**Kick-off: cantilever head for the horizontal LPCVD furnace loader**

Our loader carries wafers into a quartz tube on a long paddle that must not touch the tube. We need the head that rides on the loader carriage, grips the paddle's holder tube at one end and aims it. Technicians aim it once; batches and tube changes must not disturb the setting. We build 60 a year. This is a premium product: stability comes before cost, but cost still counts.

**Fits**
- Steel holder tube, 95.25 mm diameter, with 350 mm of plain end for us. It must have 2 mm of clearance when released.
- Carriage bed 457 x 324 mm, with side guides for a 15.88 mm thick, round-edged plate. Eight M6 screws sit at 131.5 and 176 mm either side of centre lengthwise, in rows 302 mm apart. A T-shaped draw pin (neck 11 mm, head 17 mm) engages at the middle of the front end.
- Furnaces come in both hands, so side access changes.

**Loads**
- Boat and wafers 20 kg at 1.5 m, and paddle 8 kg at 1 m, ahead of the grip. The paddle tip is 2.6 m out.
- No permanent set at 1.5 times that overhang.

**Adjustment, with the paddle loaded**
- Height 8 mm; roll 1° each way; yaw 1.5° each way; sideways 35 mm.
- Paddle sag trimmed over 2° of pitch without disturbing the levelling.
- Hand controls need 3 N m at most.
- Every setting stays without a hand on it. The tip stays within 1 mm from batch to batch.

**Limits**
- At most 260 mm above the carriage face at the highest setting.
- At most 30 kg, for a two-person lift.
- Clean-room air at 15 to 60 °C, wiped with isopropanol and water. No paint, no zinc, nothing that flakes.

## Design

## What the overhang does

The boat and paddle give 9.81 × (20 × 1.5 + 8 × 1) = 373 N m, with only 275 N of weight. The head therefore resists a couple more than a weight, and its rear wants to lift. At 1.5 times, the couple is 560 N m.

Four adjustments are needed under this load, plus a separate trim for sag. I stack them: a base on the carriage, a levelling plate for height, roll, pitch and yaw, a cross slide, and a housing whose jaws tilt.

Mass settles the plate material early. In steel, the base (457 × 324 × 15.9) and levelling plate (413 × 286 × 12.7) alone would weigh about 30 kg, the whole allowance. In aluminium they weigh about 10 kg.

## Choices weighed

| Question | Chosen | Alternative, and why it loses |
|---|---|---|
| Levelling supports | Two jacks in front, one stud behind | Four corner screws: one can always stand idle, and the plate rocks or twists |
| Rear support | Stud with a captive ball foot | Plain screw standing on the base: the overhang lifts the rear with up to 0.9 kN, far more than the head's weight there |
| Grip | Four 45° faces | Round split bore: in a bore slightly over size, the tube touches on one line above and one below, so nothing centres it |
| Cross slide | PTFE liners, bronze key and lip | Ball rails: they roll freely, so they need a brake, and they add height |
| Sag trim | Jaws tilt in the housing | Jacks alone: every trim would tip the slide and undo the levelling |

## Gripping the tube

Upper and lower jaws carry two 45° faces each. Six M8 screws draw the lower jaw up. On a 95.25 tube the jaws stay 23 mm apart, so all the screw force reaches the tube. At 5 N m a screw gives about 5/(0.2 × 0.008) = 3.1 kN, or 19 kN for six. Over about 300 mm of grip, one end would start to unload at 19 kN × 0.30/6 = 0.95 kN m, well above 560 N m.

A pin stops the tube about 15 mm short of the tilt rod. Holes in the top plate let a key reach the clamp screws, so a tube change touches no aiming control.

## Trimming sag under load

The upper jaw swings on a shaft at the front. Its tail is held 311 mm behind by two nuts on a fixed M16 × 1.5 rod. The couple gives 373/0.311 = 1.2 kN up at the tail and 1.2 + 0.275 = 1.5 kN down at the pivot. The load keeps the tail against the upper nut, which takes up the backlash. Running that nut down raises the paddle tip; the lower nut then locks it.

Flat nuts would bear on one edge once the tail tilts. Ball faces of radius 20 in loose hollow washers keep full contact. The tilt runs from 1.78° tail-down to 0.8° tail-up.

## Levelling on three points

The jacks are M10 screws in bronze bushes, 413 mm ahead of the stud. The stud pulls at most 373/0.413 = 0.90 kN. Each jack pushes (0.90 + 0.275)/2, plus a share of the head's weight, or about 0.65 kN. With the slide at one end, the nearer jack takes about 0.7 kN.

At the rear, the knob turns a bronze nut on the fixed stud, and a thrust ball bearing carries the pull. With thread friction at 0.2, the torque is 900 N × 4.5 mm × 0.28 = 1.1 N m.

For yaw, the front is pushed sideways about the stud and the jack tips slide on the plain base. At 2° they move 14 mm and are still 9 mm inside the flat of the base. Friction holds yaw, so it needs no extra slide.

## Moving sideways and staying square

The slide runs on 0.8 mm PTFE liners, guided by a key 158 mm long with 0.03 mm of play. At the tip that play is 0.03/158 × 2600 = 0.5 mm each way, which is why the key is long. A lip on the rear keeper holds the slide down; its liner is scraped to 0.05 mm of play.

The lip carries about 1.1 kN and the front liner 1.4 kN, so the drag is 2.5 kN × 0.1 = 250 N. An M10 side screw moves that with about 0.6 N m. Four M5 screws then clamp the slide into nuts that run in slots below. Hole patterns on both sides take the side screw's post and drive block for either hand; the slots and key seat are milled mirrored for the other hand.

## Materials and how 60 a year are made

No casting or extrusion tool pays at this number, so shapes suit plate, bar and stock cutters.

| Pieces | Material | Process and what it asks |
|---|---|---|
| Base, levelling, slide and top plates, walls | 6061-T6, anodised | Milled from plate; round pocket corners |
| Jaws, yoke, keeper, rear block, post | 6061-T6, anodised | Milled from bar; open channels, one main section |
| Lock collar | 6061-T6, anodised | Turned; thread relief |
| Jacks, stud, side screw | 17-4PH, H1150, passivated | Turned; chamfers and run-outs |
| Pivot shaft, tilt rod, jam nuts, seat washers | 303 stainless, passivated | Turned |
| Bushes, height and tilt nuts, sleeve | CuSn12 bronze | Turned, bored or tapped |
| Key, drive block, ball retainer | CuSn12 bronze | Milled; key with round ends |
| Lock nuts | CuSn12 bronze | Sawn from flat bar, tapped |
| Liners | PTFE slideway sheet | Routed, glued |

Bronze runs against steel wherever a loaded adjusting thread turns. Bought parts are the four phenolic knobs with stainless inserts, the 51102 thrust bearing in stainless steel, a wrapped guide bush with a bronze back, a wire thread insert, screws and pins.

## Building it from the jaws outwards

1. Press in bushes, key and pins; glue the liners.
2. Put sleeve and shaft through the upper jaw and tighten the jam nuts. Add the tilt rod, nuts and washers, then hang the lower jaw.
3. Close the housing with walls, slide and top plate.
4. Set it on the key, fit the lock nuts and screws, scrape the lip liner and fit the keeper.
5. Close bearing and height nut into the rear block with the collar. Fit block, yoke, post, side screw, drive block and jacks.
6. Anchor the stud in the base, lower the head over it and turn the height nut on. Fit the knobs.
7. Proof-load first, then aim.

## Check against the brief

| Target | Verdict |
|---|---|
| Tube 95.25, 2 mm clearance | Met: release gives 11.6 mm with the jaws level, and 2.3 mm at the rear with the tail fully down. This sets the lower jaw's height at 60.9 mm: 1 mm more underneath would leave only 1.3 mm there. Of the 350 mm plain end, 171 + 133 = 304 mm goes in, up to the stop pin |
| Carriage fit | Met by the base: 457.2 × 324 × 15.88, with the given holes and T-slot. Above it, with no yaw, the rear block overhangs by about 10 mm and the side knob by up to 51 mm; whether the loader has room for both is still to be asked |
| Both hands | Met for the hand drawn. The other needs the mirrored levelling plate, which isn't in the model yet |
| No permanent set at 1.5 times | Missed at the jack tips. 1.0 kN on aluminium of about 900 MPa hardness leaves a dent 1.2 mm across and 0.05 mm deep. Each jack needs a swivelling bronze foot with a flat 12 mm sole, which spreads this to 9 MPa but needs a wider hole in the levelling plate. The pivot shaft reaches about 195 MPa against 240 |
| Height 8 mm | Met: 12.5 mm, limited by the rear |
| Roll 1° each way | Met over 12.5 − 3 = 9.5 mm of height. In the lowest 2 to 3 mm a rear corner grounds, which is why the rear travels 12.5 mm: 10.5 mm would leave only 7.5 mm with full roll |
| Yaw 1.5° each way | Met: 2°, where a jack's 12 mm sole would still lie 9 − 6 = 3 mm inside the flat of the base |
| Sideways 35 mm | Met: 40.7 mm |
| Sag trim 2° | Met: 2.58° |
| Hand controls 3 N m | Met for the knobs: 1.1 N m at the rear, the highest. Missed elsewhere: the tilt nuts need about 5 N m on a hook spanner, and yaw has no knob but needs a push of about 0.3 kN at the front. The upper nut needs a thrust bearing, which leaves 1.2 kN × 7.5 mm × 0.26 = 2.3 N m but needs a taller housing to keep the 2° of sag trim; yaw needs two opposed M10 screws at the front, at about 0.3 kN × 4.5 mm × 0.28 = 0.4 N m |
| Settings stay | Met by calculation for the threads: an M10 thread climbs at 3°, below its friction angle. Collar, lower tilt nut and slide screws lock the rest. Yaw, held by the tips' friction alone, is to be tested, and so are the jacks, which have no lock against the carriage's vibration |
| Tip within 1 mm | To be tested, cold and at 60 °C: the locks must hold the play of key and pivot |
| Height 260 mm | Met: 16 + 196 + 17 = 229 mm at the highest setting. The taller housing and the jack feet have 260 − 229 = 31 mm to share |
| Mass 30 kg | Met: 27 kg |
| Clean room | No paint or zinc plating. The knobs' inserts are stainless and the collar screw's tip is bronze, as the usual brass contains zinc. The thrust bearing is stainless and the guide bush bronze-backed, as plain steel would rust in a head that is wiped with water. To be tested: wear dust from the jacks' bronze feet |
| Cost | Not costed: machining and bought parts must be priced at 60 a year before release |

Three more weak spots remain. The jack tips scuff the anodised base when yaw is set, where nothing may flake: this stays open until the bronze feet replace the bare tips and their wear dust is tested. Locking the slide may shift the tip by an estimated 0.4 mm in height, so the last aim follows the locking. The jaw mouths have no lead-in, so the tube must be offered up straight.

## Dented base and stiff trim: still in the model

The model that follows lacks the jack feet, the yaw screws, the other hand's levelling plate, and the upper tilt nut's bearing with its taller housing. These hold up its release. Still to be worked out are how a foot stays on its tip and passes through the levelling plate, what the yaw screws push against while the plate rises and rolls, and how the bearing sits between the nut and its ball face.

design.py (build123d, millimetres) builds the pieces and their assembly, and ends with product, the parts list, where each made piece names the folder of its shop programs. Its other words: bodies: what moves as one, the first standing still; joins: how the copies of a body hold; joints: a tree, each at 0 in the pose drawn; holds_by: the pair that keeps a setting, or hand, or load; stops: copies that meet at the end of a range; loops: pins that close a linkage; couples: gears, screws, belts and cables; followers: pushed along until they touch; order: each copy with the way it comes from, and how far; show: about six seconds of the product at work; stands: false if it is held, hung or bolted down; mounted: what a wall, door or bench holds; along: threaded on before the wire is fixed; part_of: the larger machine; carries: the load of its use; yearly: how many are made in a year; spec: the ratings, loads, sizes and flows of such a product; turn: leaves its place by turning. Part 1 of 2:

FILE: design.py
"""Cantilever head of a horizontal LPCVD furnace: grips the paddle's holder tube and aims it. The furnace is toward +x."""
from math import cos, radians, sqrt, tan

from build123d import *


PLATE = 12.7  # levelling plate, slide with its liners, walls and top
END_PLAY = 0.1  # of the height nut and the pivot shaft
M5, M6, M8, M10, M16 = 5, 6, 8, 10, 16
PITCH, CLAMP_PITCH, M5_PITCH = 1.5, 1.25, 0.8  # M10 coarse and M16 fine; M8 coarse; M5 coarse
CLEAR = {M5: 5.5, M6: 6.6, M8: 9, M10: 10.5}
CBORE = {M5: 10, M6: 11, M8: 14}
THREAD_CHAMFER, LEAD_IN, SCREW_POINT = 1, 0.5, 0.6  # chamfers on threads, on ends that enter a bore, and on bought screws
CSK = {M6: 13.5, M8: 18}  # countersinks
# Socket screws by size: head diameter and key; the key of a set screw
HEAD, KEY, SET_KEY = {M5: 8.5, M6: 10, M8: 13}, {M5: 4, M6: 5, M8: 6}, 2.5
SET_L, SHORT_SET_L, LONG_SET_L = 8, 5, 10  # set screws M5
PIN_L, PIN_TIGHT = 20, 0.02  # dowel pins

# Base plate: round edges, holes and T-slot for the loader's carriage
BASE_L, BASE_W, BASE_T = 457.2, 324, 15.88
BASE_HOLE_XS, BASE_HOLE_Y = (131.5, 176), 151
TEE_L, TEE_NECK, TEE_HEAD, TEE_DEPTH, TEE_H = 21, 11.2, 17.5, 9, 3.2
SIGHT_X, SIGHT_D = 189, 14  # hole under the yoke's middle screw

# Levelling plate, with yoke and keeper across its ends
TABLE_L, TABLE_W = 412.8, 285.8
EDGE_X, EDGE_DEPTH = 155.6, 12  # accessory holes in the long edges
BAR_W, LIP, LIP_R = 27, 3.2, 4
BAR_X = TABLE_L / 2 - (BAR_W - LIP) / 2  # middle of each bar's foot
LINER, LIP_PLAY, BAR_GAP = 0.8, 0.05, 0.3  # the lip liner is scraped to this play; the bars stand clear of the slide's ends
KEEPER_LIP_Z, YOKE_LIP_Z = PLATE + LINER + LIP_PLAY, PLATE + BAR_GAP  # the keeper's lip holds the slide down, the yoke's is a catch
GUIDE_X, GUIDE_L, GUIDE_W, GUIDE_H, GUIDE_SUNK = -173, 158, 8, 8, 4  # a long bronze key keeps the slide square
GUIDE_TIGHT, GUIDE_PLAY, GUIDE_GROOVE = 0.02, 0.03, 3.7  # in the levelling plate, and in the slide's groove
KEEPER_H, KEEPER_SCREW_Y, KEEPER_RELIEF_Y, KEEPER_RELIEF_Z = 25.4, 131.5, 120, 17.5
KEEPER_THREAD, KEEPER_HOLE = 16, 8.4  # for the rear block's screws, and close holes for its own
YOKE_H, YOKE_FLAT_Y, YOKE_RELIEF_Y, YOKE_RELIEF_Z = 50.8, 117.5, 100, 15.9
NOTCH_Y, NOTCH_TOP, NOTCH_Z = 55.6, 27, 11.1
YOKE_SCREW_X, YOKE_SCREW_Y, YOKE_SEAT_Z = 199, 105, 28
JACK_Y, JACK_L, TIP_D, TIP_L = 130.5, 112.5, 7.8, 10  # the tips stand on the plain base, and slide on it for yaw
JACK_HOLE = 11.5  # in the levelling plate
BUSH_D, BUSH_L, BUSH_TIGHT = 14, 20, 0.04  # bronze nuts of the jacks

# Rear block and collar; the stud stands still, and the knob turns a nut on it
BLOCK_W, BLOCK_H, BLOCK_BACK, BLOCK_OVER, BLOCK_CHAMFER = 82.6, 41.3, 31.8, 20.6, 3.2
BLOCK_TOP_X, BLOCK_TOP_Y = 6.4, 20.6  # countersunk screws
BLOCK_REAR_Y, BLOCK_REAR_Z, BLOCK_REAR_SEAT = 28.6, 9.5, 18  # screws from behind
STUD_BACK = 12  # behind the levelling plate
STUD_X = -TABLE_L / 2 - STUD_BACK
STUD_L, STUD_PLAIN, STUD_KEY, STUD_SOCKET = 115, 42, 5, 5
SOCKET_PILOT, PILOT_DEPTH = 5.1, 6.5  # chip room under the socket
BALL_D, BALL_FLAT, SEAT_D, SEAT_DRAIN = 15.83, 7, 15.88, 6.6  # ball foot and its seat
FOOT_PIN_D, FOOT_PIN_Z, PIN_SLOT_W, PIN_SLOT_DEPTH = 3, -3, 3.97, 6  # a cross pin in the ball lets it rock but not turn
RETAINER_L, RETAINER_W, RETAINER_T, RETAINER_Y, RETAINER_BORE, RETAINER_MOUTH = 52, 20, 9.53, 18, 11.5, 14
LINING_D, LINING_L = 12, 15  # a wrapped bush guides the block on the stud
WELL_Z = 29  # floor of the block's well
RIM_D, RIM_T, PILOT_L, HEIGHT_THREAD, NECK_FLAT = 24, 4, 3, 24, 0.5  # the height nut's flange lies between bearing and collar
COLLAR_D, COLLAR_H, COLLAR_CHAMFER = 38, 24, 0.8
COLLAR_CUP_D, COLLAR_CUP, COLLAR_BORE, COLLAR_ROOM = 27, 3, 15.2, 28.5  # room for the knob's hub, the nut and the bearing
M33, SPIGOT_L, RELIEF_W, WELL_THREAD = 33, 8, 2.5, 9.5  # the collar is screwed tight into the block

# Thrust ball bearing 51102 in that well
THRUST_BORE = 15  # bore of the shaft washer
THRUST_OD = 28  # outside diameter of the housing washer
THRUST_H = 9  # height
THRUST_HB = 16  # bore of the housing washer, clear of the shaft
THRUST_R = 0.3  # smallest corner radius of the washers
THRUST_BALL = 4.762  # ball diameter
THRUST_N = 12  # balls

# Knobs
KNOB_D, KNOB_H, HUB_D, HUB_H, KNOB_BORE, KNOB_SET_Z = 41, 29, 25.4, 13.5, 18, 6.5
LOBES, SCALLOP_R, SCALLOP_DEPTH, RIBS, RIB_STEP, DISH_D = 5, 7, 2, 7, 5.5, 24
FLAT_DEPTH, FLAT_L = 1, 9.6  # each knob's set screw bears on a flat

# Slide and side screw
SLIDE_L, SLIDE_W, SLIDE_T = TABLE_L - 2 * (BAR_W - LIP + BAR_GAP), 206.4, PLATE - LINER
POCKET_W, POCKET_DEPTH, POCKET_X, POCKET_R = 108, 8.3, -145, 8
LEDGE_Y, LOCK_X, PAIR_X = 96.5, 143, 11.1  # lock screws, and holes for post and drive block on either hand
LOCK_CBORE, LOCK_SLOT, NUT_SLOT, NUT_SLOT_DEPTH = 9, 5.56, 12.9, 7  # they clamp the slide down through slots
LOCK_NUT_L, LOCK_NUT_W, LOCK_NUT_T = 16, 12.7, 6.35
LINER_X, LINER_L, LINER_W, LIP_LINER_W = 149, 204, 38, 6  # PTFE under both ends of the slide, and on its rear edge
INSERT_D, INSERT_L = 12, 15  # wire thread insert in the post, DIN 8140 (EG M10)
POST_L, POST_T, POST_H, POST_SEAT = 36, 17.5, 34.9, 6.5
POST_Y, SIDE_Z = (TABLE_W - POST_T) / 2, 23.8
DRIVE_T, DRIVE_H, DRIVE_WEB, DRIVE_SLOT, DRIVE_HEAD, DRIVE_GAP = 14, 20.6, 4, 8.5, 12, 4
SIDE_HEAD_D, SIDE_HEAD_T, SIDE_NECK_D, SIDE_NECK_L, SIDE_L = 11.5, 3.8, 8, 8, 84.1  # head and neck

# Housing
HOUSE_L, HOUSE_W, WALL_H = 342.9, 177.8, 146
WALL_Y, WALL_XS = (HOUSE_W - PLATE) / 2, (-146, 0, 146)
TOP_R, TOP_UNDER_R, ACCESS_D, TOP_SEAT = 10, 2, 13.5, 5.5  # a key reaches the clamp screws through the top
WALL_TOP_THREAD, WALL_FOOT_THREAD, FOOT_SEAT = 11, 17, 6.5

# Pivot shaft and tilt rod
PIVOT_X, PIVOT_Z, SHAFT_L, PIVOT_MOUTH, SET_MOUTH = 155.6, 121, 177, 16.5, 7
JOURNAL_D, MOUTH_DEPTH = 13, 1  # the shaft's ends are turned down, and its shoulders seat in the mouths of the walls' holes
GROOVE_W, GROOVE_DEPTH = 5, 0.5  # for the set screws that keep it still
SHAFT_SPAN, SHAFT_PLAIN, FIT = HOUSE_W - 2 * (PLATE - MOUTH_DEPTH) - END_PLAY, 92, 0.04  # shoulders, plain middle and running fit
NUT_AF, NUT_T, NUT_CHAMFER = 23.8, 5, 1.2  # jam nuts
SLEEVE_D, JAW_PLAY = 19, 0.3  # at 20 N m they clamp a bronze sleeve, on which the jaw turns with this end play
ROD_X, ROD_PLAIN, ROD_FLAT = -PIVOT_X, 11, 7  # plain in the top plate, with a flat for its set screw
ROD_SEAT_D, ROD_SUNK, ROD_THREAD = 16.5, 1.5, 17  # an M8 screw draws the rod's foot down on the slide
ROD_L = WALL_H + PLATE + ROD_SUNK
TILT_NUT_D, SPHERE_R = 26, 20  # a ball-faced nut above the tail and one below
WASHER_BORE, WASHER_MOUTH, WASHER_T, WASHER_ROOM, WASHER_SUNK = 18, 24.5, 3, 28, 4  # their seats slide in recesses of the tail
HOOKS, HOOK_W, HOOK_DEPTH, HOOK_H, HOOK_R = 4, 4, 2.5, 4.2, 1.25  # notches for a DIN 1810 A hook spanner 25-28

# Jaws: four 45 degree faces take a holder tube of 3 3/4 in (95.25)
UPPER_W, UPPER_H, UPPER_TOP, RIDGE_W, FLANGE_H = 133.4, 49.2, 136.5, 100, 36.5
END_L, END_R, TAIL_UNDER = 34, 6, 31.8  # nose and tail
TAIL_SLOT, TAIL_EYE = 16.5, 18  # the slot ends in an eye round the rod
SPANNER_ROOM, ROOM_R = 30, 10  # round the nut under the tail
ROOF_W, ROOF_Z, UPPER_VEE = 57, 21.7, 12.1
LOWER_L, LOWER_W, LOWER_H, CHANNEL_W, KEEL_W, KEEL_H = 314.3, 128, 60.9, 100.6, 86.4, 10.9
LEDGE_DEPTH, FLOOR_W, FLOOR_DEPTH, LOWER_VEE = 35, 54, 54, 9
CLAMP_X, CLAMP_Y = 128.6, 58
CLAMP_L, CLAMP_SEAT, CLAMP_THREAD, CLAMP_RELIEF = 80, 5, 22, 8.5
STOP_X, STOP_Y, STOP_D = -136, -20, 6  # a pin stops the holder short of the tilt rod

# The head as it is set, and how far it goes from there
NOSE_UP, REAR_DROP, SHIFT, LOWER_TOP, REAR_KNOB_Z = 1.7, 1.4, 18.5, 68, 63
REAR_DOWN, REAR_UP, JACK_DOWN, JACK_UP, LOCK_EASE = -1.5, 11, -12.5, 17, -0.4
TAIL_DOWN, TAIL_UP, NOSE_DOWN, FOOT_SWING, YAW = -1.78, 0.8, -1.6, 4.4, 2  # degrees

ON_FLOOR = (Align.CENTER, Align.CENTER, Align.MIN)
HANGING = (Align.CENTER, Align.CENTER, Align.MAX)


def both(x, y):
    """A pair of places either side of the middle plane."""
    return [(x, -y), (x, y)]


def mirrored(half):
    """A whole outline from its right half."""
    return half + [(-u, v) for u, v in reversed(half)]


def on(z, places):
    return [(x, y, z) for x, y in places]


def facing(origin, outward):
    return Plane(origin, z_dir=outward).location


BASE_HOLES = [(s * x, y) for y in (-BASE_HOLE_Y, BASE_HOLE_Y) for s in (-1, 1) for x in BASE_HOLE_XS]
CLAMP_HOLES = [(x, y) for y in (-CLAMP_Y, CLAMP_Y) for x in (-CLAMP_X, 0, CLAMP_X)]
WALL_SCREWS = [p for x in WALL_XS for p in both(x, WALL_Y)]
LOCK_SCREWS = both(-LOCK_X, LEDGE_Y) + both(LOCK_X, LEDGE_Y)
DRIVE_HOLES = both(-PAIR_X, LEDGE_Y) + both(PAIR_X, LEDGE_Y)
POST_HOLES = both(-PAIR_X, POST_Y) + both(PAIR_X, POST_Y)
YOKE_HOLES = both(YOKE_SCREW_X, YOKE_SCREW_Y) + [(BAR_X, 0)]
JACK_KNOB_Z, SIDE_KNOB_Z = JACK_L - TIP_D / 2 - KNOB_BORE, SIDE_L - KNOB_BORE
RIM_Z = WELL_Z + THRUST_H
HEIGHT_KNOB_Z = REAR_KNOB_Z - RIM_Z
COLLAR_ROOF = RIM_Z + RIM_T + END_PLAY - BLOCK_H
SLEEVE_L = RIDGE_W + JAW_PLAY
NUT_CORNERS = NUT_AF / cos(radians(30))
SPHERE_Z = sqrt(SPHERE_R**2 - (WASHER_MOUTH / 2) ** 2) - WASHER_SUNK + WASHER_T  # a ball face's centre over the tail
NOSE_Z = SPHERE_Z - sqrt(SPHERE_R**2 - (WASHER_BORE / 2) ** 2)
JACK_REACH = BAR_X - STUD_X
TIP_DROP = JACK_REACH * tan(radians(NOSE_UP)) - TIP_D / 2 / cos(radians(NOSE_UP))  # a tip's centre under the ball foot's
SIDE_TRAVEL = POST_Y - POST_T / 2 - SLIDE_W / 2 + SHIFT
MID_Y, SLOT_L = SIDE_TRAVEL / 2 - SHIFT, SIDE_TRAVEL + 1  # the slide's place at half travel, and the run of its slots
LOCK_SLOTS = [(x, y + MID_Y) for x, y in LOCK_SCREWS]
LINER_HOLES = [(x + LINER_X, y, d) for places, d in ((LOCK_SCREWS[:2], CLEAR[M6]), (WALL_SCREWS[:2], CBORE[M6] + 1), ([(ROD_X, 0)], CSK[M8] + 1)) for x, y in places]

# Sections, as (y, z)
YOKE_SECTION = mirrored([(TABLE_W / 2, 0), (TABLE_W / 2, YOKE_H), (YOKE_FLAT_Y, YOKE_H), (NOTCH_Y, NOTCH_TOP), (NOTCH_Y, NOTCH_Z)])
ROOF_SECTION = mirrored([(ROOF_W / 2 + UPPER_VEE, 0), (ROOF_W / 2, UPPER_VEE), (ROOF_W / 2, ROOF_Z)])
LOWER_SECTION = mirrored([
    (KEEL_W / 2, -LOWER_H), (KEEL_W / 2, KEEL_H - LOWER_H), (LOWER_W / 2, KEEL_H - LOWER_H), (LOWER_W / 2, 0), (CHANNEL_W / 2, 0),
    (CHANNEL_W / 2, -LEDGE_DEPTH), (FLOOR_W / 2 + LOWER_VEE, -LEDGE_DEPTH), (FLOOR_W / 2, -LEDGE_DEPTH - LOWER_VEE), (FLOOR_W / 2, -FLOOR_DEPTH)])


def make_base_plate():
    with BuildPart() as base:
        with BuildSketch(Plane.YZ):
            with Locations((0, -BASE_T / 2)):
                SlotOverall(BASE_W, BASE_T)
        extrude(amount=BASE_L / 2, both=True)
        with Locations(*BASE_HOLES, *both(STUD_X, RETAINER_Y)):
            Hole(M6 / 2)
        with Locations((SIGHT_X, 0)):
            Hole(SIGHT_D / 2)
        with Locations((STUD_X, 0)):
            Hole(SEAT_DRAIN / 2)
            Sphere(SEAT_D / 2, mode=Mode.SUBTRACT)
        for width, height in ((TEE_NECK, TEE_DEPTH), (TEE_HEAD, TEE_H)):
            with BuildSketch(Plane.XY.offset(-TEE_DEPTH)):
                with Locations((BASE_L / 2, 0)):
                    SlotCenterToCenter(2 * TEE_L, width)
            extrude(amount=height, mode=Mode.SUBTRACT)
        with BuildSketch():
            with Locations((STUD_X, 0)):
                SlotCenterToCenter(PIN_L, PIN_SLOT_W, rotation=90)
        extrude(amount=-PIN_SLOT_DEPTH, mode=Mode.SUBTRACT)
    return base.part


def make_levelling_plate():
    with BuildPart() as plate:
        Box(TABLE_L, TABLE_W, PLATE, align=HANGING)
        with Locations(*POST_HOLES, *YOKE_HOLES):
            Hole(M6 / 2)
        with Locations(*both(-BAR_X, KEEPER_SCREW_Y)):
            Hole(M8 / 2)
        with Locations(*both(BAR_X, JACK_Y)):
            Hole(JACK_HOLE / 2)
        with Locations(*[facing((x, s * TABLE_W / 2, -PLATE / 2), (0, s, 0)) for x in (-EDGE_X, EDGE_X) for s in (-1, 1)]):
            Hole(M6 / 2, EDGE_DEPTH)
        with BuildSketch():
            with Locations((GUIDE_X, MID_Y)):
                SlotOverall(GUIDE_L, GUIDE_W, rotation=90)
        extrude(amount=-GUIDE_SUNK, mode=Mode.SUBTRACT)
        for length, width, depth in ((SLOT_L, LOCK_SLOT, PLATE), (SLOT_L + LOCK_NUT_L, NUT_SLOT, NUT_SLOT_DEPTH)):
            with BuildSketch(Plane.XY.offset(-PLATE)):
                with Locations(*LOCK_SLOTS):
                    SlotCenterToCenter(length, width, rotation=90)
            extrude(amount=depth, mode=Mode.SUBTRACT)
    return plate.part


def make_guide_key():
    with BuildPart() as key:
        with BuildSketch():
            SlotOverall(GUIDE_L, GUIDE_W + GUIDE_TIGHT, rotation=90)
        extrude(amount=GUIDE_H)
    return key.part


def make_lock_nut():
    with BuildPart() as nut:
        Box(LOCK_NUT_W, LOCK_NUT_L, LOCK_NUT_T, align=HANGING)
        Hole(M5 / 2)
    return nut.part


def make_slide_liner():
    with BuildPart() as liner:
        Box(LINER_W, LINER_L, LINER, align=ON_FLOOR)
        for x, y, d in LINER_HOLES:
            with Locations((x, y)):
                Hole(d / 2)
    return liner.part


def make_lip_liner():
    with BuildPart() as liner:
        Box(LIP_LINER_W, LINER_L, LINER, align=ON_FLOOR)
    return liner.part


def lip_path(lip_z, relief_y, relief_z):
    """The underside of a bar's lip, as (y, z, corner radius); it opens at 45 degrees toward both ends."""
    half = [(TABLE_W / 2 + 5, relief_z, 0), (relief_y, relief_z, LIP_R), (relief_y - relief_z + lip_z, lip_z, 0)]
    return half + [(-y, z, r) for y, z, r in reversed(half)]


def lip_room(lip_z, relief_y, relief_z):
    path = [(y, z) for y, z, _ in lip_path(lip_z, relief_y, relief_z)]
    with BuildSketch() as room:
        Polygon((path[0][0], 0), *path, (path[-1][0], 0), align=None)
        fillet([v for v in room.vertices() if abs(abs(v.X) - relief_y) < 0.01], LIP_R)
    return room.sketch


def make_front_yoke():
    """x = 0 is the front face."""
    with BuildPart() as yoke:
        with BuildSketch(Plane.YZ):
            Polygon(*YOKE_SECTION, align=None)
        extrude(amount=-BAR_W)
        with BuildSketch(Plane.YZ.offset(-BAR_W)):
            add(lip_room(YOKE_LIP_Z, YOKE_RELIEF_Y, YOKE_RELIEF_Z))
        extrude(amount=LIP, mode=Mode.SUBTRACT)
        with Locations(*[facing((x, y, 0), (0, 0, -1)) for x, y in both(BAR_X - TABLE_L / 2, JACK_Y)]):
            CounterBoreHole(CLEAR[M10] / 2, BUSH_D / 2, BUSH_L)
        with Locations(*on(YOKE_H, both(YOKE_SCREW_X - TABLE_L / 2, YOKE_SCREW_Y))):
            CounterBoreHole(CLEAR[M6] / 2, CBORE[M6] / 2, YOKE_H - YOKE_SEAT_Z)
        with Locations((BAR_X - TABLE_L / 2, 0, NOTCH_Z)):
            CounterSinkHole(CLEAR[M6] / 2, CSK[M6] / 2, counter_sink_angle=90)
    return yoke.part


def make_rear_keeper():
    """x = 0 is the rear face."""
    with BuildPart() as keeper:
        Box(BAR_W, TABLE_W, KEEPER_H, align=(Align.MIN, Align.CENTER, Align.MIN))
        with BuildSketch(Plane.YZ.offset(BAR_W)):
            add(lip_room(KEEPER_LIP_Z, KEEPER_RELIEF_Y, KEEPER_RELIEF_Z))
        extrude(amount=-LIP, mode=Mode.SUBTRACT)
        with Locations(*on(KEEPER_H, both(TABLE_L / 2 - BAR_X, KEEPER_SCREW_Y))):
            CounterBoreHole(KEEPER_HOLE / 2, CBORE[M8] / 2, M8)
        with Locations(*on(KEEPER_H, both(BLOCK_TOP_X, BLOCK_TOP_Y))):
            Hole(M6 / 2, KEEPER_THREAD)
        with Locations(*[facing((x, y, BLOCK_REAR_Z), (-1, 0, 0)) for x, y in both(0, BLOCK_REAR_Y)]):
            Hole(M6 / 2, KEEPER_THREAD)
    return keeper.part


def make_rear_block():
    """x = 0 is the face against the keeper."""
    with BuildPart() as block:
        with BuildSketch(Plane.XZ):
            Polygon((-BLOCK_BACK, 0), (0, 0), (0, KEEPER_H), (BLOCK_OVER, KEEPER_H), (BLOCK_OVER, BLOCK_H), (-BLOCK_BACK, BLOCK_H), align=None)
        extrude(amount=BLOCK_W / 2, both=True)
        chamfer(block.edges().filter_by(Axis.X).group_by(Axis.Z)[-1], BLOCK_CHAMFER)
        with Locations((-STUD_BACK, 0, BLOCK_H)):
            CounterBoreHole(LINING_D / 2, (M33 - PITCH) / 2, BLOCK_H - WELL_Z)
            Hole(M33 / 2, WELL_THREAD)
        with Locations(*on(BLOCK_H, both(BLOCK_TOP_X, BLOCK_TOP_Y))):
            CounterSinkHole(CLEAR[M6] / 2, CSK[M6] / 2, counter_sink_angle=90)
        with Locations(*[facing((x, y, BLOCK_REAR_Z), (-1, 0, 0)) for x, y in both(-BLOCK_BACK, BLOCK_REAR_Y)]):
            CounterBoreHole(CLEAR[M6] / 2, CBORE[M6] / 2, BLOCK_BACK - BLOCK_REAR_SEAT)
    return block.part


def make_thread_bush():
    """z = 0 is the end that goes in first."""
    with BuildPart() as bush:
        Cylinder((BUSH_D + BUSH_TIGHT) / 2, BUSH_L, align=ON_FLOOR)
        chamfer(bush.edges().filter_by(GeomType.CIRCLE), LEAD_IN)
        Hole(M10 / 2)
    return bush.part


def screw_flat(d, z, length=FLAT_L, depth=FLAT_DEPTH):
    return Pos(d / 2, 0, z) * Box(2 * depth, d, length, mode=Mode.PRIVATE)


def make_jack_screw():
    """z = 0 is the centre of the ball tip."""
    with BuildPart() as screw:
        with Locations((0, 0, TIP_L - TIP_D / 2)):
            Cylinder(M10 / 2, JACK_L - TIP_L, align=ON_FLOOR)
        chamfer(screw.edges().filter_by(GeomType.CIRCLE), THREAD_CHAMFER)
        Cylinder(TIP_D / 2, TIP_L, align=ON_FLOOR)
        Sphere(TIP_D / 2)
        add(screw_flat(M10, JACK_KNOB_Z + KNOB_SET_Z), mode=Mode.SUBTRACT)
    return screw.part


def make_rear_stud():
    """z = 0 is the centre of the ball foot."""
    with BuildPart() as stud:
        with Locations((0, 0, STUD_PLAIN)):
            Cylinder(M10 / 2, STUD_L - STUD_PLAIN, align=ON_FLOOR)
        chamfer(stud.edges().sort_by(Axis.Z)[-1], THREAD_CHAMFER)
        Cylinder((M10 - FIT) / 2, STUD_PLAIN, align=ON_FLOOR)
        Sphere(BALL_D / 2)
        split(bisect_by=Plane.XY.offset(-BALL_FLAT))
        with BuildSketch(Plane.XY.offset(STUD_L)):
            RegularPolygon(STUD_KEY / 2, 6, major_radius=False)
        extrude(amount=-STUD_SOCKET, mode=Mode.SUBTRACT)
        with Locations((0, 0, STUD_L)):
            Hole(SOCKET_PILOT / 2, PILOT_DEPTH)
        with Locations(facing((0, 0, FOOT_PIN_Z), (0, 1, 0))):
            Hole((FOOT_PIN_D - PIN_TIGHT) / 2)
    return stud.part


def make_height_nut():
    """z = 0 is the underside of the flange."""
    top = HEIGHT_KNOB_Z + KNOB_BORE
    with BuildPart() as nut:
        with Locations((0, 0, -PILOT_L)):
            Cylinder(THRUST_BORE / 2, top + PILOT_L, align=ON_FLOOR)
        chamfer(nut.edges().filter_by(GeomType.CIRCLE), LEAD_IN)
        Cylinder(RIM_D / 2, RIM_T, align=ON_FLOOR)
        with Locations((0, 0, top)):
            CounterBoreHole(M10 / 2, CLEAR[M10] / 2, top + PILOT_L - HEIGHT_THREAD)
        add(screw_flat(THRUST_BORE, HEIGHT_KNOB_Z + KNOB_SET_Z, depth=NECK_FLAT), mode=Mode.SUBTRACT)
    return nut.part


def make_ball_retainer():
    with BuildPart() as retainer:
        Box(RETAINER_W, RETAINER_L, RETAINER_T, align=ON_FLOOR)
        Sphere(SEAT_D / 2, mode=Mode.SUBTRACT)
        with Locations((0, 0, RETAINER_T)):
            CounterSinkHole(RETAINER_BORE / 2, RETAINER_MOUTH / 2, counter_sink_angle=90)
        with Locations(*on(RETAINER_T, both(0, RETAINER_Y))):
            CounterSinkHole(CLEAR[M6] / 2, CSK[M6] / 2, counter_sink_angle=90)
    return retainer.part


def make_lock_collar():
    """z = 0 is the face on the block; a set screw in its side locks the height nut."""
    with BuildPart() as collar:
        Cylinder(COLLAR_D / 2, COLLAR_H, align=ON_FLOOR)
        chamfer(collar.edges().filter_by(GeomType.CIRCLE), COLLAR_CHAMFER)
        Cylinder(M33 / 2, SPIGOT_L, align=HANGING)
        chamfer(collar.edges().sort_by(Axis.Z)[0], THREAD_CHAMFER)
        with Locations((0, 0, -RELIEF_W / 2)):
            Cylinder(M33 / 2, RELIEF_W, mode=Mode.SUBTRACT)
            Cylinder(M33 / 2 - THREAD_CHAMFER, RELIEF_W)
        with Locations((0, 0, COLLAR_H)):
            CounterBoreHole(COLLAR_BORE / 2, COLLAR_CUP_D / 2, COLLAR_CUP)
        with Locations(facing((0, 0, -SPIGOT_L), (0, 0, -1))):
            Hole(COLLAR_ROOM / 2, SPIGOT_L + COLLAR_ROOF)
        with Locations(facing((COLLAR_D / 2, 0, COLLAR_H / 2), (1, 0, 0))):
            Hole(M5 / 2, COLLAR_D / 2)
    return collar.part


def make_slide_plate():
    with BuildPart() as slide:
        Box(SLIDE_L, SLIDE_W, SLIDE_T, align=HANGING)
        with BuildSketch():  # room for the lower jaw's keel, open to the front
            with Locations((POCKET_X, 0)):
                RectangleRounded(SLIDE_L, POCKET_W, POCKET_R, align=(Align.MIN, Align.CENTER))
        extrude(amount=-POCKET_DEPTH, mode=Mode.SUBTRACT)
        with BuildSketch(Plane.XY.offset(-SLIDE_T)):
            with Locations((GUIDE_X, 0)):
                SlotOverall(GUIDE_L + SLOT_L, GUIDE_W + GUIDE_TIGHT + GUIDE_PLAY, rotation=90)
        extrude(amount=GUIDE_GROOVE, mode=Mode.SUBTRACT)
        with Locations(*LOCK_SCREWS):
            CounterBoreHole(CLEAR[M5] / 2, LOCK_CBORE / 2, M5)
        with Locations(*DRIVE_HOLES):
            Hole(M6 / 2)
        with Locations((ROD_X, 0)):
            Hole(ROD_SEAT_D / 2, ROD_SUNK)
        with Locations(facing((ROD_X, 0, -SLIDE_T), (0, 0, -1))):
            CounterSinkHole(CLEAR[M8] / 2, CSK[M8] / 2, counter_sink_angle=90)
        with Locations(*[facing(p, (0, 0, -1)) for p in on(-SLIDE_T, WALL_SCREWS)]):
            CounterBoreHole(CLEAR[M6] / 2, CBORE[M6] / 2, FOOT_SEAT)
    return slide.part


def make_screw_post():
    with BuildPart() as post:
        Box(POST_L, POST_T, POST_H, align=ON_FLOOR)
        with Locations((-PAIR_X, 0, POST_H), (PAIR_X, 0, POST_H)):
            CounterBoreHole(CLEAR[M6] / 2, CBORE[M6] / 2, POST_SEAT)
        with Locations(facing((0, 0, SIDE_Z), (0, 1, 0))):
            Hole(INSERT_D / 2)
    return post.part


def make_drive_block():
    """y = 0 is the face toward the post; the T-slot drops over the side screw's head."""
    with BuildPart() as block:
        Box(POST_L, DRIVE_T, DRIVE_H, align=(Align.CENTER, Align.MAX, Align.MIN))
        for width, start, depth in ((DRIVE_SLOT, 0, DRIVE_WEB), (DRIVE_HEAD, DRIVE_WEB, DRIVE_GAP)):
            with BuildSketch(Plane.XZ.offset(start)):
                SlotCenterToCenter(2 * (SIDE_Z - PLATE), width, rotation=90)
            extrude(amount=depth, mode=Mode.SUBTRACT)
        with Locations(*[(x, LEDGE_Y - SLIDE_W / 2) for x in (-PAIR_X, PAIR_X)]):
            Hole(CLEAR[M6] / 2)
    return block.part


def make_side_screw():
    """z = 0 is the end of the head."""
    with BuildPart() as screw:
        with Locations((0, 0, SIDE_HEAD_T + SIDE_NECK_L)):
            Cylinder(M10 / 2, SIDE_L - SIDE_HEAD_T - SIDE_NECK_L, align=ON_FLOOR)
        chamfer(screw.edges().sort_by(Axis.Z)[-1], THREAD_CHAMFER)
        Cylinder(SIDE_NECK_D / 2, SIDE_HEAD_T + SIDE_NECK_L, align=ON_FLOOR)
        Cylinder(SIDE_HEAD_D / 2, SIDE_HEAD_T, align=ON_FLOOR)
        add(screw_flat(M10, SIDE_KNOB_Z + KNOB_SET_Z), mode=Mode.SUBTRACT)
    return screw.part


def make_side_wall():
    with BuildPart() as wall:
        Box(HOUSE_L, PLATE, WALL_H, align=ON_FLOOR)
        with Locations(*[facing((PIVOT_X, s * PLATE / 2, PIVOT_Z), (0, s, 0)) for s in (-1, 1)]):
            CounterBoreHole(JOURNAL_D / 2, PIVOT_MOUTH / 2, MOUTH_DEPTH)
        with Locations(facing((HOUSE_L / 2, 0, PIVOT_Z), (1, 0, 0))):
            CounterSinkHole(M5 / 2, SET_MOUTH / 2, HOUSE_L / 2 - PIVOT_X, 90)
        with Locations(*[(x, 0, WALL_H) for x in WALL_XS]):
            Hole(M5 / 2, WALL_TOP_THREAD)
        with Locations(*[facing((x, 0, 0), (0, 0, -1)) for x in WALL_XS]):
            Hole(M6 / 2, WALL_FOOT_THREAD)
    return wall.part


def make_top_plate():
    with BuildPart() as top:
        Box(HOUSE_L, HOUSE_W, PLATE, align=ON_FLOOR)
        fillet(top.edges().filter_by(Axis.Y).group_by(Axis.Z)[-1], TOP_R)
        fillet(top.edges().filter_by(Axis.Y).group_by(Axis.Z)[0], TOP_UNDER_R)
        with Locations(*on(PLATE, WALL_SCREWS)):
            CounterBoreHole(CLEAR[M5] / 2, CBORE[M5] / 2, TOP_SEAT)
        with Locations(*CLAMP_HOLES):
            Hole(ACCESS_D / 2)
        with Locations((ROD_X, 0)):
            Hole(M16 / 2)
        with Locations(facing((-HOUSE_L / 2, 0, PLATE / 2), (-1, 0, 0))):
            Hole(M5 / 2, HOUSE_L / 2 + ROD_X)
    return top.part


def make_upper_jaw():
    """z = 0 is the underside."""
    with BuildPart() as jaw:
        for z, height, step_x in ((0, FLANGE_H, HOUSE_L / 2 - END_L), (FLANGE_H, UPPER_H - FLANGE_H, END_L - HOUSE_L / 2)):
            with BuildSketch(Plane.XY.offset(z)):
                Rectangle(HOUSE_L, UPPER_W)
                with Locations(*both(step_x + HOUSE_L / 2, (RIDGE_W + UPPER_W) / 2)):
                    RectangleRounded(HOUSE_L, UPPER_W, END_R, mode=Mode.SUBTRACT)
            extrude(amount=height)
        with Locations((-HOUSE_L / 2, 0)):  # the tail, which straddles the tilt rod
            Box(2 * TAIL_UNDER, UPPER_W, FLANGE_H, align=ON_FLOOR, mode=Mode.SUBTRACT)
        with BuildSketch():
            with Locations((ROD_X, 0)):
                RectangleRounded(2 * SPANNER_ROOM, ROOF_W, ROOM_R)
        extrude(amount=FLANGE_H, mode=Mode.SUBTRACT)
        with BuildSketch():
            with Locations((ROD_X, 0)):
                Rectangle(END_L, TAIL_SLOT, align=(Align.MAX, Align.CENTER))
                Circle(TAIL_EYE / 2)
        extrude(amount=UPPER_H, mode=Mode.SUBTRACT)
        with Locations((ROD_X, 0, FLANGE_H), (ROD_X, 0, UPPER_H)):
            Cylinder(WASHER_ROOM / 2, 2 * WASHER_SUNK, mode=Mode.SUBTRACT)
        with BuildSketch(Plane.YZ):
            Polygon(*ROOF_SECTION, align=None)
        extrude(amount=HOUSE_L / 2, both=True, mode=Mode.SUBTRACT)
        with Locations(*on(FLANGE_H, CLAMP_HOLES)):
            CounterBoreHole(CLEAR[M8] / 2, CBORE[M8] / 2, CLAMP_SEAT)
        with Locations(facing((PIVOT_X, 0, PIVOT_Z - UPPER_TOP + UPPER_H), (0, 1, 0))):
            Hole(SLEEVE_D / 2)
    return jaw.part


def make_lower_jaw():
    """z = 0 is the top of the rims; x is measured as on the housing."""
    with BuildPart() as jaw:
        with BuildSketch(Plane.YZ.offset(HOUSE_L / 2)):
            Polygon(*LOWER_SECTION, align=None)
        extrude(amount=-LOWER_L)
        with Locations(*[facing(p, (0, 0, -1)) for p in on(KEEL_H - LOWER_H, CLAMP_HOLES)]):
            CounterBoreHole(M8 / 2, CLAMP_RELIEF / 2, LOWER_H - KEEL_H - CLAMP_THREAD)
        with Locations((STOP_X, STOP_Y)):
            Hole((STOP_D - PIN_TIGHT) / 2)
    return jaw.part


def make_pivot_shaft():
    with BuildPart() as shaft:
        Cylinder(M16 / 2, SHAFT_SPAN)
        chamfer(shaft.edges().filter_by(GeomType.CIRCLE), THREAD_CHAMFER)
        Cylinder(M16 / 2, SHAFT_PLAIN, mode=Mode.SUBTRACT)
        Cylinder((M16 - FIT) / 2, SHAFT_PLAIN)
        Cylinder((JOURNAL_D - FIT) / 2, SHAFT_L)
        ends = shaft.edges().filter_by(GeomType.CIRCLE).sort_by(Axis.Z)
        chamfer([ends[0], ends[-1]], LEAD_IN)
        with Locations((0, 0, -WALL_Y), (0, 0, WALL_Y)):
            Cylinder(JOURNAL_D / 2, GROOVE_W, mode=Mode.SUBTRACT)
            Cylinder(JOURNAL_D / 2 - GROOVE_DEPTH, GROOVE_W)
    return shaft.part


def make_pivot_sleeve():
    with BuildPart() as sleeve:
        Cylinder((SLEEVE_D - FIT) / 2, SLEEVE_L)
        Hole(M16 / 2)
    return sleeve.part


def make_tilt_rod():
    """z = 0 is the top."""
    with BuildPart() as rod:
        with Locations((0, 0, -ROD_PLAIN)):
            Cylinder(M16 / 2, ROD_L - ROD_PLAIN, align=HANGING)
        chamfer(rod.edges().sort_by(Axis.Z)[0], THREAD_CHAMFER)
        Cylinder((M16 - FIT) / 2, ROD_PLAIN, align=HANGING)
        chamfer(rod.edges().sort_by(Axis.Z)[-1], LEAD_IN)
        with Locations(facing((0, 0, -ROD_L), (0, 0, -1))):
            Hole(M8 / 2, ROD_THREAD)
        add(screw_flat(M16, -PLATE / 2, ROD_FLAT), mode=Mode.SUBTRACT)
    return rod.part


def make_tilt_nut():
    """z = 0 is level with the tail's face."""
    with BuildPart() as nut:
        with Locations((0, 0, NUT_T)):
            Cylinder(TILT_NUT_D / 2, NUT_T - NOSE_Z, align=HANGING)
        with Locations((0, 0, SPHERE_Z)):
            Sphere(SPHERE_R, mode=Mode.INTERSECT)
        with BuildSketch(Plane.XY.offset(NUT_T)):
            with PolarLocations(TILT_NUT_D / 2, HOOKS):
                RectangleRounded(2 * HOOK_DEPTH, HOOK_W, HOOK_R)
        extrude(amount=-HOOK_H, mode=Mode.SUBTRACT)
        Hole(M16 / 2)
    return nut.part


def make_seat_washer():
    """z = 0 is level with the tail's face."""
    with BuildPart() as washer:
        with Locations((0, 0, -WASHER_SUNK)):
            Cylinder(TILT_NUT_D / 2, WASHER_T, align=ON_FLOOR)
        Hole(WASHER_BORE / 2)
        with Locations((0, 0, SPHERE_Z)):
            Sphere(SPHERE_R, mode=Mode.SUBTRACT)
    return washer.part


def make_jam_nut():
    with BuildPart() as nut:
        Cylinder(NUT_CORNERS / 2 + 0.1, NUT_T, align=ON_FLOOR)
        chamfer(nut.edges().filter_by(GeomType.CIRCLE), NUT_CHAMFER + 0.1)
        with BuildSketch():
            RegularPolygon(NUT_CORNERS / 2, 6)
        extrude(amount=NUT_T, mode=Mode.INTERSECT)
        Hole(M16 / 2)
    return nut.part


def make_knob(bore=M10):
    """Bought: five ribbed lobes, a dished top, and a set screw in the hub."""
    with BuildPart() as knob:
        with BuildSketch(Plane.XY.offset(HUB_H)):
            Circle(KNOB_D / 2)
            with PolarLocations(KNOB_D / 2 + SCALLOP_R - SCALLOP_DEPTH, LOBES, 180 / LOBES):
                Circle(SCALLOP_R, mode=Mode.SUBTRACT)
        extrude(amount=KNOB_H - HUB_H)
        chamfer(knob.faces().sort_by(Axis.Z)[-1].edges(), 1.5)
        with BuildSketch(Plane.XY.offset(HUB_H)):
            for lobe in range(LOBES):
                with PolarLocations(KNOB_D / 2 + 0.3, RIBS, lobe * 360 / LOBES - (RIBS - 1) * RIB_STEP / 2, RIBS * RIB_STEP):
                    RegularPolygon(0.7, 4)
        extrude(amount=KNOB_H - HUB_H - 2.5, mode=Mode.SUBTRACT)
        Cylinder(HUB_D / 2, HUB_H, align=ON_FLOOR)
        with Locations((0, 0, KNOB_H)):
            Hole(DISH_D / 2, 1)
        Hole(bore / 2, KNOB_BORE)
        with Locations(facing((HUB_D / 2, 0, KNOB_SET_Z), (1, 0, 0))):
            Hole(M5 / 2, HUB_D / 2)
    return knob.part


def make_through_knob():
    with BuildPart() as knob:
        add(make_knob(THRUST_BORE))
        Hole(CLEAR[M10] / 2)
    return knob.part


def thrust_helper(bore, outside):
    with BuildPart() as washer:
        Cylinder(outside / 2, (THRUST_H - 0.55 * THRUST_BALL) / 2, align=(Align.CENTER, Align.CENTER, Align.MIN))
        Cylinder(bore / 2, THRUST_H, mode=Mode.SUBTRACT)
        fillet(washer.edges().filter_by(GeomType.CIRCLE).group_by(Axis.Z)[0], THRUST_R)
        with Locations((0, 0, THRUST_H / 2 + 0.02 * THRUST_BALL - 0.02)):
            Torus((THRUST_BORE + THRUST_OD) / 4, 0.52 * THRUST_BALL, mode=Mode.SUBTRACT)  # the groove that the balls run in
    return washer.part


def make_thrust_housing_washer():
    return thrust_helper(THRUST_HB, THRUST_OD)


def make_thrust_balls():
    with BuildPart() as balls:
        Cylinder((THRUST_BORE + THRUST_OD) / 4 + 0.58 * THRUST_BALL, 0.35 * THRUST_BALL)  # the cage
        Cylinder((THRUST_BORE + THRUST_OD) / 4 - 0.58 * THRUST_BALL, THRUST_H, mode=Mode.SUBTRACT)
        with PolarLocations((THRUST_BORE + THRUST_OD) / 4, THRUST_N):
            Sphere(THRUST_BALL / 2)
    return Pos(0, 0, THRUST_H / 2) * balls.part


def make_thrust_shaft_washer():
    return Location((0, 0, THRUST_H), (180, 0, 0)) * thrust_helper(THRUST_BORE, THRUST_OD - 0.2)


def make_ring(d, bore, height):
    """Bought: a wrapped bush, or a thread insert."""
    with BuildPart() as ring:
        Cylinder(d / 2, height, align=ON_FLOOR)
        Hole(bore / 2)
    return ring.part


def make_pin(d):
    with BuildPart() as pin:
        Cylinder(d / 2, PIN_L, align=ON_FLOOR)
        chamfer(pin.edges().filter_by(GeomType.CIRCLE), d / 10)
    return pin.part


def hex_socket(top, key, depth):
    with BuildPart() as socket:
        with BuildSketch(Plane.XY.offset(top)):
            RegularPolygon(key / 2, 6, major_radius=False)
        extrude(amount=-depth)
    return socket.part


def make_cap_screw(d, length):
    with BuildPart() as screw:
        Cylinder(HEAD[d] / 2, d, align=ON_FLOOR)
        chamfer(screw.edges().sort_by(Axis.Z)[-1], d / 10)
        Cylinder(d / 2, length, align=HANGING)
        chamfer(screw.edges().sort_by(Axis.Z)[0], SCREW_POINT)
        add(hex_socket(d, KEY[d], 0.55 * d), mode=Mode.SUBTRACT)
    return screw.part


def make_flat_screw(d, length):
    with BuildPart() as screw:
        Cone(d / 2, 1.12 * d, 0.62 * d, align=HANGING)
        Cylinder(d / 2, length, align=HANGING)
        chamfer(screw.edges().sort_by(Axis.Z)[0], SCREW_POINT)
        add(hex_socket(0, d / 2 + 1, 0.44 * d), mode=Mode.SUBTRACT)
    return screw.part


def make_set_screw(length):
    with BuildPart() as screw:
        Cylinder(M5 / 2, length, align=HANGING)
        chamfer(screw.edges().sort_by(Axis.Z)[0], SCREW_POINT)
        add(hex_socket(0, SET_KEY, 0.39 * length), mode=Mode.SUBTRACT)
    return screw.part

# Frames: the ball foot, the levelling plate's top pitched about it, the slide's top, and the pieces that turn
FOOT = Pos(STUD_X, 0, BASE_T) * Rot(0, -NOSE_UP, 0)
TABLE = FOOT * Pos(-STUD_X, 0, PLATE + REAR_DROP)
HOUSE = TABLE * Pos(0, -SHIFT, PLATE)
REAR = TABLE * Pos(-TABLE_L / 2, 0, 0)
JACKS = [FOOT * Pos(JACK_REACH, y, -TIP_DROP) * Rot(0, 0, angle) for y, angle in ((-JACK_Y, 0), (JACK_Y, 150))]
SIDE = TABLE * Pos(0, SLIDE_W / 2 - SHIFT - DRIVE_WEB - (DRIVE_GAP + SIDE_HEAD_T) / 2, SIDE_Z) * Rot(-90, 0, 180)
PIVOT = HOUSE * Pos(PIVOT_X, 0, PIVOT_Z) * Rot(-90, 0, 0)
UPPER = HOUSE * Pos(0, 0, UPPER_TOP - UPPER_H)
UPPER_NUT, LOWER_NUT = UPPER * Pos(ROD_X, 0, UPPER_H) * Rot(0, 0, 30), UPPER * Pos(ROD_X, 0, FLANGE_H) * Rot(180, 0, 30)
WELL, HEIGHT_NUT, COLLAR = TABLE * Pos(STUD_X, 0, WELL_Z), TABLE * Pos(STUD_X, 0, RIM_Z), TABLE * Pos(STUD_X, 0, BLOCK_H) * Rot(0, 0, 215)
LOCKS = [HOUSE * Pos(x, y, -M5) for x, y in LOCK_SCREWS]
CLAMP_SCREWS = [UPPER * Pos(x, y, FLANGE_H - CLAMP_SEAT) for x, y in CLAMP_HOLES]
KNOBS = [*(jack * Pos(0, 0, JACK_KNOB_Z) for jack in JACKS), SIDE * Pos(0, 0, SIDE_KNOB_Z), HEIGHT_NUT * Pos(0, 0, HEIGHT_KNOB_Z)]

if __name__ == "__main__":
    wall, bush, jack, knob, nut = make_side_wall(), make_thread_bush(), make_jack_screw(), make_knob(), make_jam_nut()
    liner, lock_nut, tilt_nut, washer = make_slide_liner(), make_lock_nut(), make_tilt_nut(), make_seat_washer()
    top_screw, wall_screw, clamp_screw, keeper_screw = make_cap_screw(M5, 16), make_cap_screw(M6, 20), make_cap_screw(M8, CLAMP_L), make_cap_screw(M8, 30)
    block_screw, long_screw, flat_screw, long_flat_screw = make_cap_screw(M6, 30), make_cap_screw(M6, 40), make_flat_screw(M6, 20), make_flat_screw(M6, 30)
    set_screw, lock_screw = make_set_screw(SET_L), make_cap_screw(M5, 20)
    assembly = Compound(children=[
        Pos(0, 0, BASE_T) * make_base_plate(),  # Base plate-1
        Pos(STUD_X, 0, BASE_T) * make_ball_retainer(),  # Ball retainer-1
        TABLE * make_levelling_plate(),  # Levelling plate-1
        TABLE * Pos(GUIDE_X, MID_Y, -GUIDE_SUNK) * make_guide_key(),  # Guide key-1
        TABLE * Pos(TABLE_L / 2, 0, 0) * make_front_yoke(),  # Front yoke-1
        REAR * make_rear_keeper(),  # Rear keeper-1
        REAR * make_rear_block(),  # Rear block-1
        *[TABLE * Pos(x, y, BUSH_L) * Rot(180, 0, 0) * bush for x, y in both(BAR_X, JACK_Y)],  # Thread bush
        TABLE * Pos(STUD_X, 0, 0) * make_ring(LINING_D, M10, LINING_L),  # Guide bush-1
        *[place * jack for place in JACKS],  # Jack screw
        FOOT * make_rear_stud(),  # Rear stud-1
        FOOT * Pos(0, PIN_L / 2, FOOT_PIN_Z) * Rot(90, 0, 0) * make_pin(FOOT_PIN_D),  # Foot pin-1
        WELL * make_thrust_housing_washer(),  # Thrust housing washer-1
        WELL * make_thrust_balls(),  # Thrust balls-1
        WELL * make_thrust_shaft_washer(),  # Thrust shaft washer-1
        HEIGHT_NUT * make_height_nut(),  # Height nut-1
        COLLAR * make_lock_collar(),  # Lock collar-1
        *[place * knob for place in KNOBS[:3]],  # Knob
        KNOBS[3] * make_through_knob(),  # Through knob-1
        TABLE * Pos(0, POST_Y, 0) * make_screw_post(),  # Screw post-1
        TABLE * Pos(0, POST_Y + INSERT_L / 2, SIDE_Z) * Rot(90, 0, 0) * make_ring(INSERT_D, M10, INSERT_L),  # Thread insert-1
        SIDE * make_side_screw(),  # Side screw-1
        HOUSE * Pos(0, SLIDE_W / 2, 0) * make_drive_block(),  # Drive block-1
        HOUSE * make_slide_plate(),  # Slide plate-1
        *[HOUSE * Rot(0, 0, angle) * Pos(-LINER_X, 0, -PLATE) * liner for angle in (0, 180)],  # Slide liner
        HOUSE * Pos((LIP_LINER_W - SLIDE_L) / 2, 0, 0) * make_lip_liner(),  # Lip liner-1
        *[HOUSE * Pos(x, y, 0) * wall for x, y in both(0, WALL_Y)],  # Side wall
        HOUSE * Pos(0, 0, WALL_H) * make_top_plate(),  # Top plate-1
        UPPER * make_upper_jaw(),  # Upper jaw-1
        HOUSE * Pos(0, 0, LOWER_TOP) * make_lower_jaw(),  # Lower jaw-1
        HOUSE * Pos(STOP_X, STOP_Y, LOWER_TOP - LOWER_H) * make_pin(STOP_D),  # Stop pin-1
        PIVOT * make_pivot_shaft(),  # Pivot shaft-1
        PIVOT * make_pivot_sleeve(),  # Pivot sleeve-1
        *[PIVOT * Rot(angle, 0, 15) * Pos(0, 0, SLEEVE_L / 2) * nut for angle in (180, 0)],  # Jam nut
        HOUSE * Pos(ROD_X, 0, WALL_H + PLATE) * Rot(0, 0, 180) * make_tilt_rod(),  # Tilt rod-1
        HOUSE * Pos(ROD_X, 0, -SLIDE_T) * Rot(180, 0, 0) * make_flat_screw(M8, 25),  # Rod screw-1
        *[place * tilt_nut for place in (UPPER_NUT, LOWER_NUT)],  # Tilt nut
        *[place * washer for place in (UPPER_NUT, LOWER_NUT)],  # Seat washer
        *[place * clamp_screw for place in CLAMP_SCREWS],  # Clamp screw
        *[HOUSE * Pos(x, y, WALL_H + PLATE - TOP_SEAT) * top_screw for x, y in WALL_SCREWS],  # Top screw
        *[HOUSE * Pos(x, y, FOOT_SEAT - SLIDE_T) * Rot(180, 0, 0) * wall_screw for x, y in WALL_SCREWS],  # Wall screw
        *[place * lock_screw for place in LOCKS],  # Slide lock screw
        *[HOUSE * Pos(x, y, NUT_SLOT_DEPTH - 2 * PLATE) * lock_nut for x, y in LOCK_SCREWS],  # Lock nut
        *[TABLE * Pos(x, y, KEEPER_H - M8) * keeper_screw for x, y in both(-BAR_X, KEEPER_SCREW_Y)],  # Keeper screw
        *[TABLE * Pos(x, y, YOKE_SEAT_Z) * long_screw for x, y in YOKE_HOLES[:2]],  # Long screw
        *[TABLE * Pos(x, y, POST_H - POST_SEAT) * long_screw for x, y in POST_HOLES[1::2]],  # Long screw
        *[REAR * Pos(x, y, BLOCK_REAR_Z) * Rot(0, -90, 0) * block_screw for x, y in both(-BLOCK_REAR_SEAT, BLOCK_REAR_Y)],  # Block screw
        *[HOUSE * Pos(x, y, DRIVE_H) * block_screw for x, y in DRIVE_HOLES[1::2]],  # Block screw
        *[REAR * Pos(x, y, BLOCK_H) * long_flat_screw for x, y in both(BLOCK_TOP_X, BLOCK_TOP_Y)],  # Long flat screw
        *[Pos(x, y, BASE_T + RETAINER_T) * flat_screw for x, y in both(STUD_X, RETAINER_Y)],  # Flat screw
        TABLE * Pos(BAR_X, 0, NOTCH_Z) * flat_screw,  # Flat screw-3
        *[HOUSE * Pos(x, y, PIVOT_Z) * Rot(0, 90, 0) * set_screw for x, y in both(PIVOT_X + JOURNAL_D / 2 - GROOVE_DEPTH + SET_L, WALL_Y)],  # Set screw
        HOUSE * Pos(ROD_X - M16 / 2 + FLAT_DEPTH - SET_L, 0, WALL_H + PLATE / 2) * Rot(0, -90, 0) * set_screw,  # Set screw-3
        *[place * Pos(M10 / 2 - FLAT_DEPTH + SET_L, 0, KNOB_SET_Z) * Rot(0, 90, 0) * set_screw for place in KNOBS[:3]],  # Set screw
        COLLAR * Pos(THRUST_BORE / 2 + LONG_SET_L, 0, COLLAR_H / 2) * Rot(0, 90, 0) * make_set_screw(LONG_SET_L),  # Collar screw-1
        KNOBS[3] * Pos(THRUST_BORE / 2 - NECK_FLAT + SHORT_SET_L, 0, KNOB_SET_Z) * Rot(0, 90, 0) * make_set_screw(SHORT_SET_L),  # Short set screw-1
    ])


def made(folder, material="aluminium 6061-T6", finish="#c9cbcf anodised aluminium", **more):
    return {"folder": folder, "material": material, "finish": finish, **more}


def thread(d, start, end, male=False, pitch=PITCH):
    return {"male": male, "d": d, "pitch": pitch, "from": start, "to": end}


def threaded(folder, grade, d, *spans):
    return made(folder, f"stainless steel {grade}", "stainless steel", threads=[thread(d, [0, 0, a], [0, 0, b], True) for a, b in spans])


def screw(name):
    return {"bought": name, "material": "stainless steel 304", "finish": "stainless steel"}


def bought_knob(kind, bore, *threads):
    hub = thread(M5, [bore / 2, 0, KNOB_SET_Z], [HUB_D / 2, 0, KNOB_SET_Z], pitch=M5_PITCH)
    return {"bought": f"fluted phenolic knob 41, {kind}, hub tapped M5", "material": "bakelite", "finish": "black plastic", "grams": 45, "threads": [*threads, hub]}


def bearing_part(grams):
    return {"bought": "thrust ball bearing 51102, 15 x 28 x 9, stainless", "material": "stainless steel 440C", "finish": "stainless steel", "grams": grams}


def copies(name, *numbers):
    return [f"{name}-{n}" for n in numbers]


def at(frame, x=0, y=0, z=0):
    return list((frame * Pos(x, y, z)).position)


def turns(mm, pitch=PITCH):
    """Degrees of a screw for a travel."""
    return 360 * mm / pitch


def put(names, way, travel):
    return {"put": names, "from": list(way), "travel": travel}


def screw_joint(name, on_body, moves, frame, axis, low, high, pitch=PITCH, **more):
    return {"name": name, "type": "screw", "on": on_body, "moves": moves, "at": at(frame), "axis": list(axis), "pitch": pitch,
            "range": [turns(low, pitch), turns(high, pitch)], **more}


def seat_joint(name, frame, **more):
    play = (WASHER_ROOM - TILT_NUT_D) / 2
    return {"name": name, "type": "slide", "on": "upper jaw", "moves": name, "at": at(frame), "axis": list(AHEAD), "range": [-play, play], **more}


UP, AHEAD, ACROSS = Plane(FOOT).z_dir, Plane(FOOT).x_dir, Vector(0, 1, 0)
FOUR, SIX, LINERS = range(1, 5), range(1, 7), [*copies("Slide liner", 1, 2), "Lip liner-1"]
BLACK, BRONZE, PTFE = "#1d1e21 anodised aluminium", ("bronze CuSn12", "bronze"), ("PTFE slideway liner", "#3c4a4a plastic")
JAW_OPEN, JAW_SHUT = LOWER_H - LOWER_TOP - POCKET_DEPTH, UPPER_TOP - UPPER_H - LOWER_TOP
CLAMP_OUT = JAW_SHUT + FLANGE_H - CLAMP_SEAT - CLAMP_L - 1
NUT_DOWN, NUT_UP = (PIVOT_X - ROD_X) * tan(radians(TAIL_DOWN)), WALL_H - UPPER_TOP - NUT_T
RAISED = {"rear knob": turns(REAR_UP)}
UNLOCKED = {f"lock {n}": turns(LOCK_EASE, M5_PITCH) for n in FOUR}
EASED = {f"clamp {n}": turns(JAW_OPEN, CLAMP_PITCH) for n in SIX[1:]}

product = {
    "name": "LPCVD furnace cantilever head",
    "yearly": 60,
    "part_of": "cantilever loader of a horizontal furnace",
    "stands": False,
    "mounted": ["Base plate-1"],
    "pieces": {
        "Base plate": made("base_plate"),
        "Levelling plate": made("levelling_plate"),
        "Front yoke": made("front_yoke", finish=BLACK),
        "Rear keeper": made("rear_keeper"),
        "Rear block": made("rear_block", finish=BLACK, threads=[thread(M33, [-STUD_BACK, 0, BLOCK_H], [-STUD_BACK, 0, BLOCK_H - WELL_THREAD])]),
        "Lock collar": made("lock_collar", finish=BLACK, threads=[thread(M33, [0, 0, -SPIGOT_L], [0, 0, -RELIEF_W], True)]),
        "Slide plate": made("slide_plate"),
        "Screw post": made("screw_post", threads=[thread(INSERT_D, [0, -POST_T / 2, SIDE_Z], [0, POST_T / 2, SIDE_Z])]),
        "Side wall": made("side_wall"),
        "Top plate": made("top_plate"),
        "Upper jaw": made("upper_jaw"),
        "Lower jaw": made("lower_jaw"),
        "Thread bush": made("thread_bush", *BRONZE, threads=[thread(M10, [0, 0, 0], [0, 0, BUSH_L])]),
        "Ball retainer": made("ball_retainer", *BRONZE),
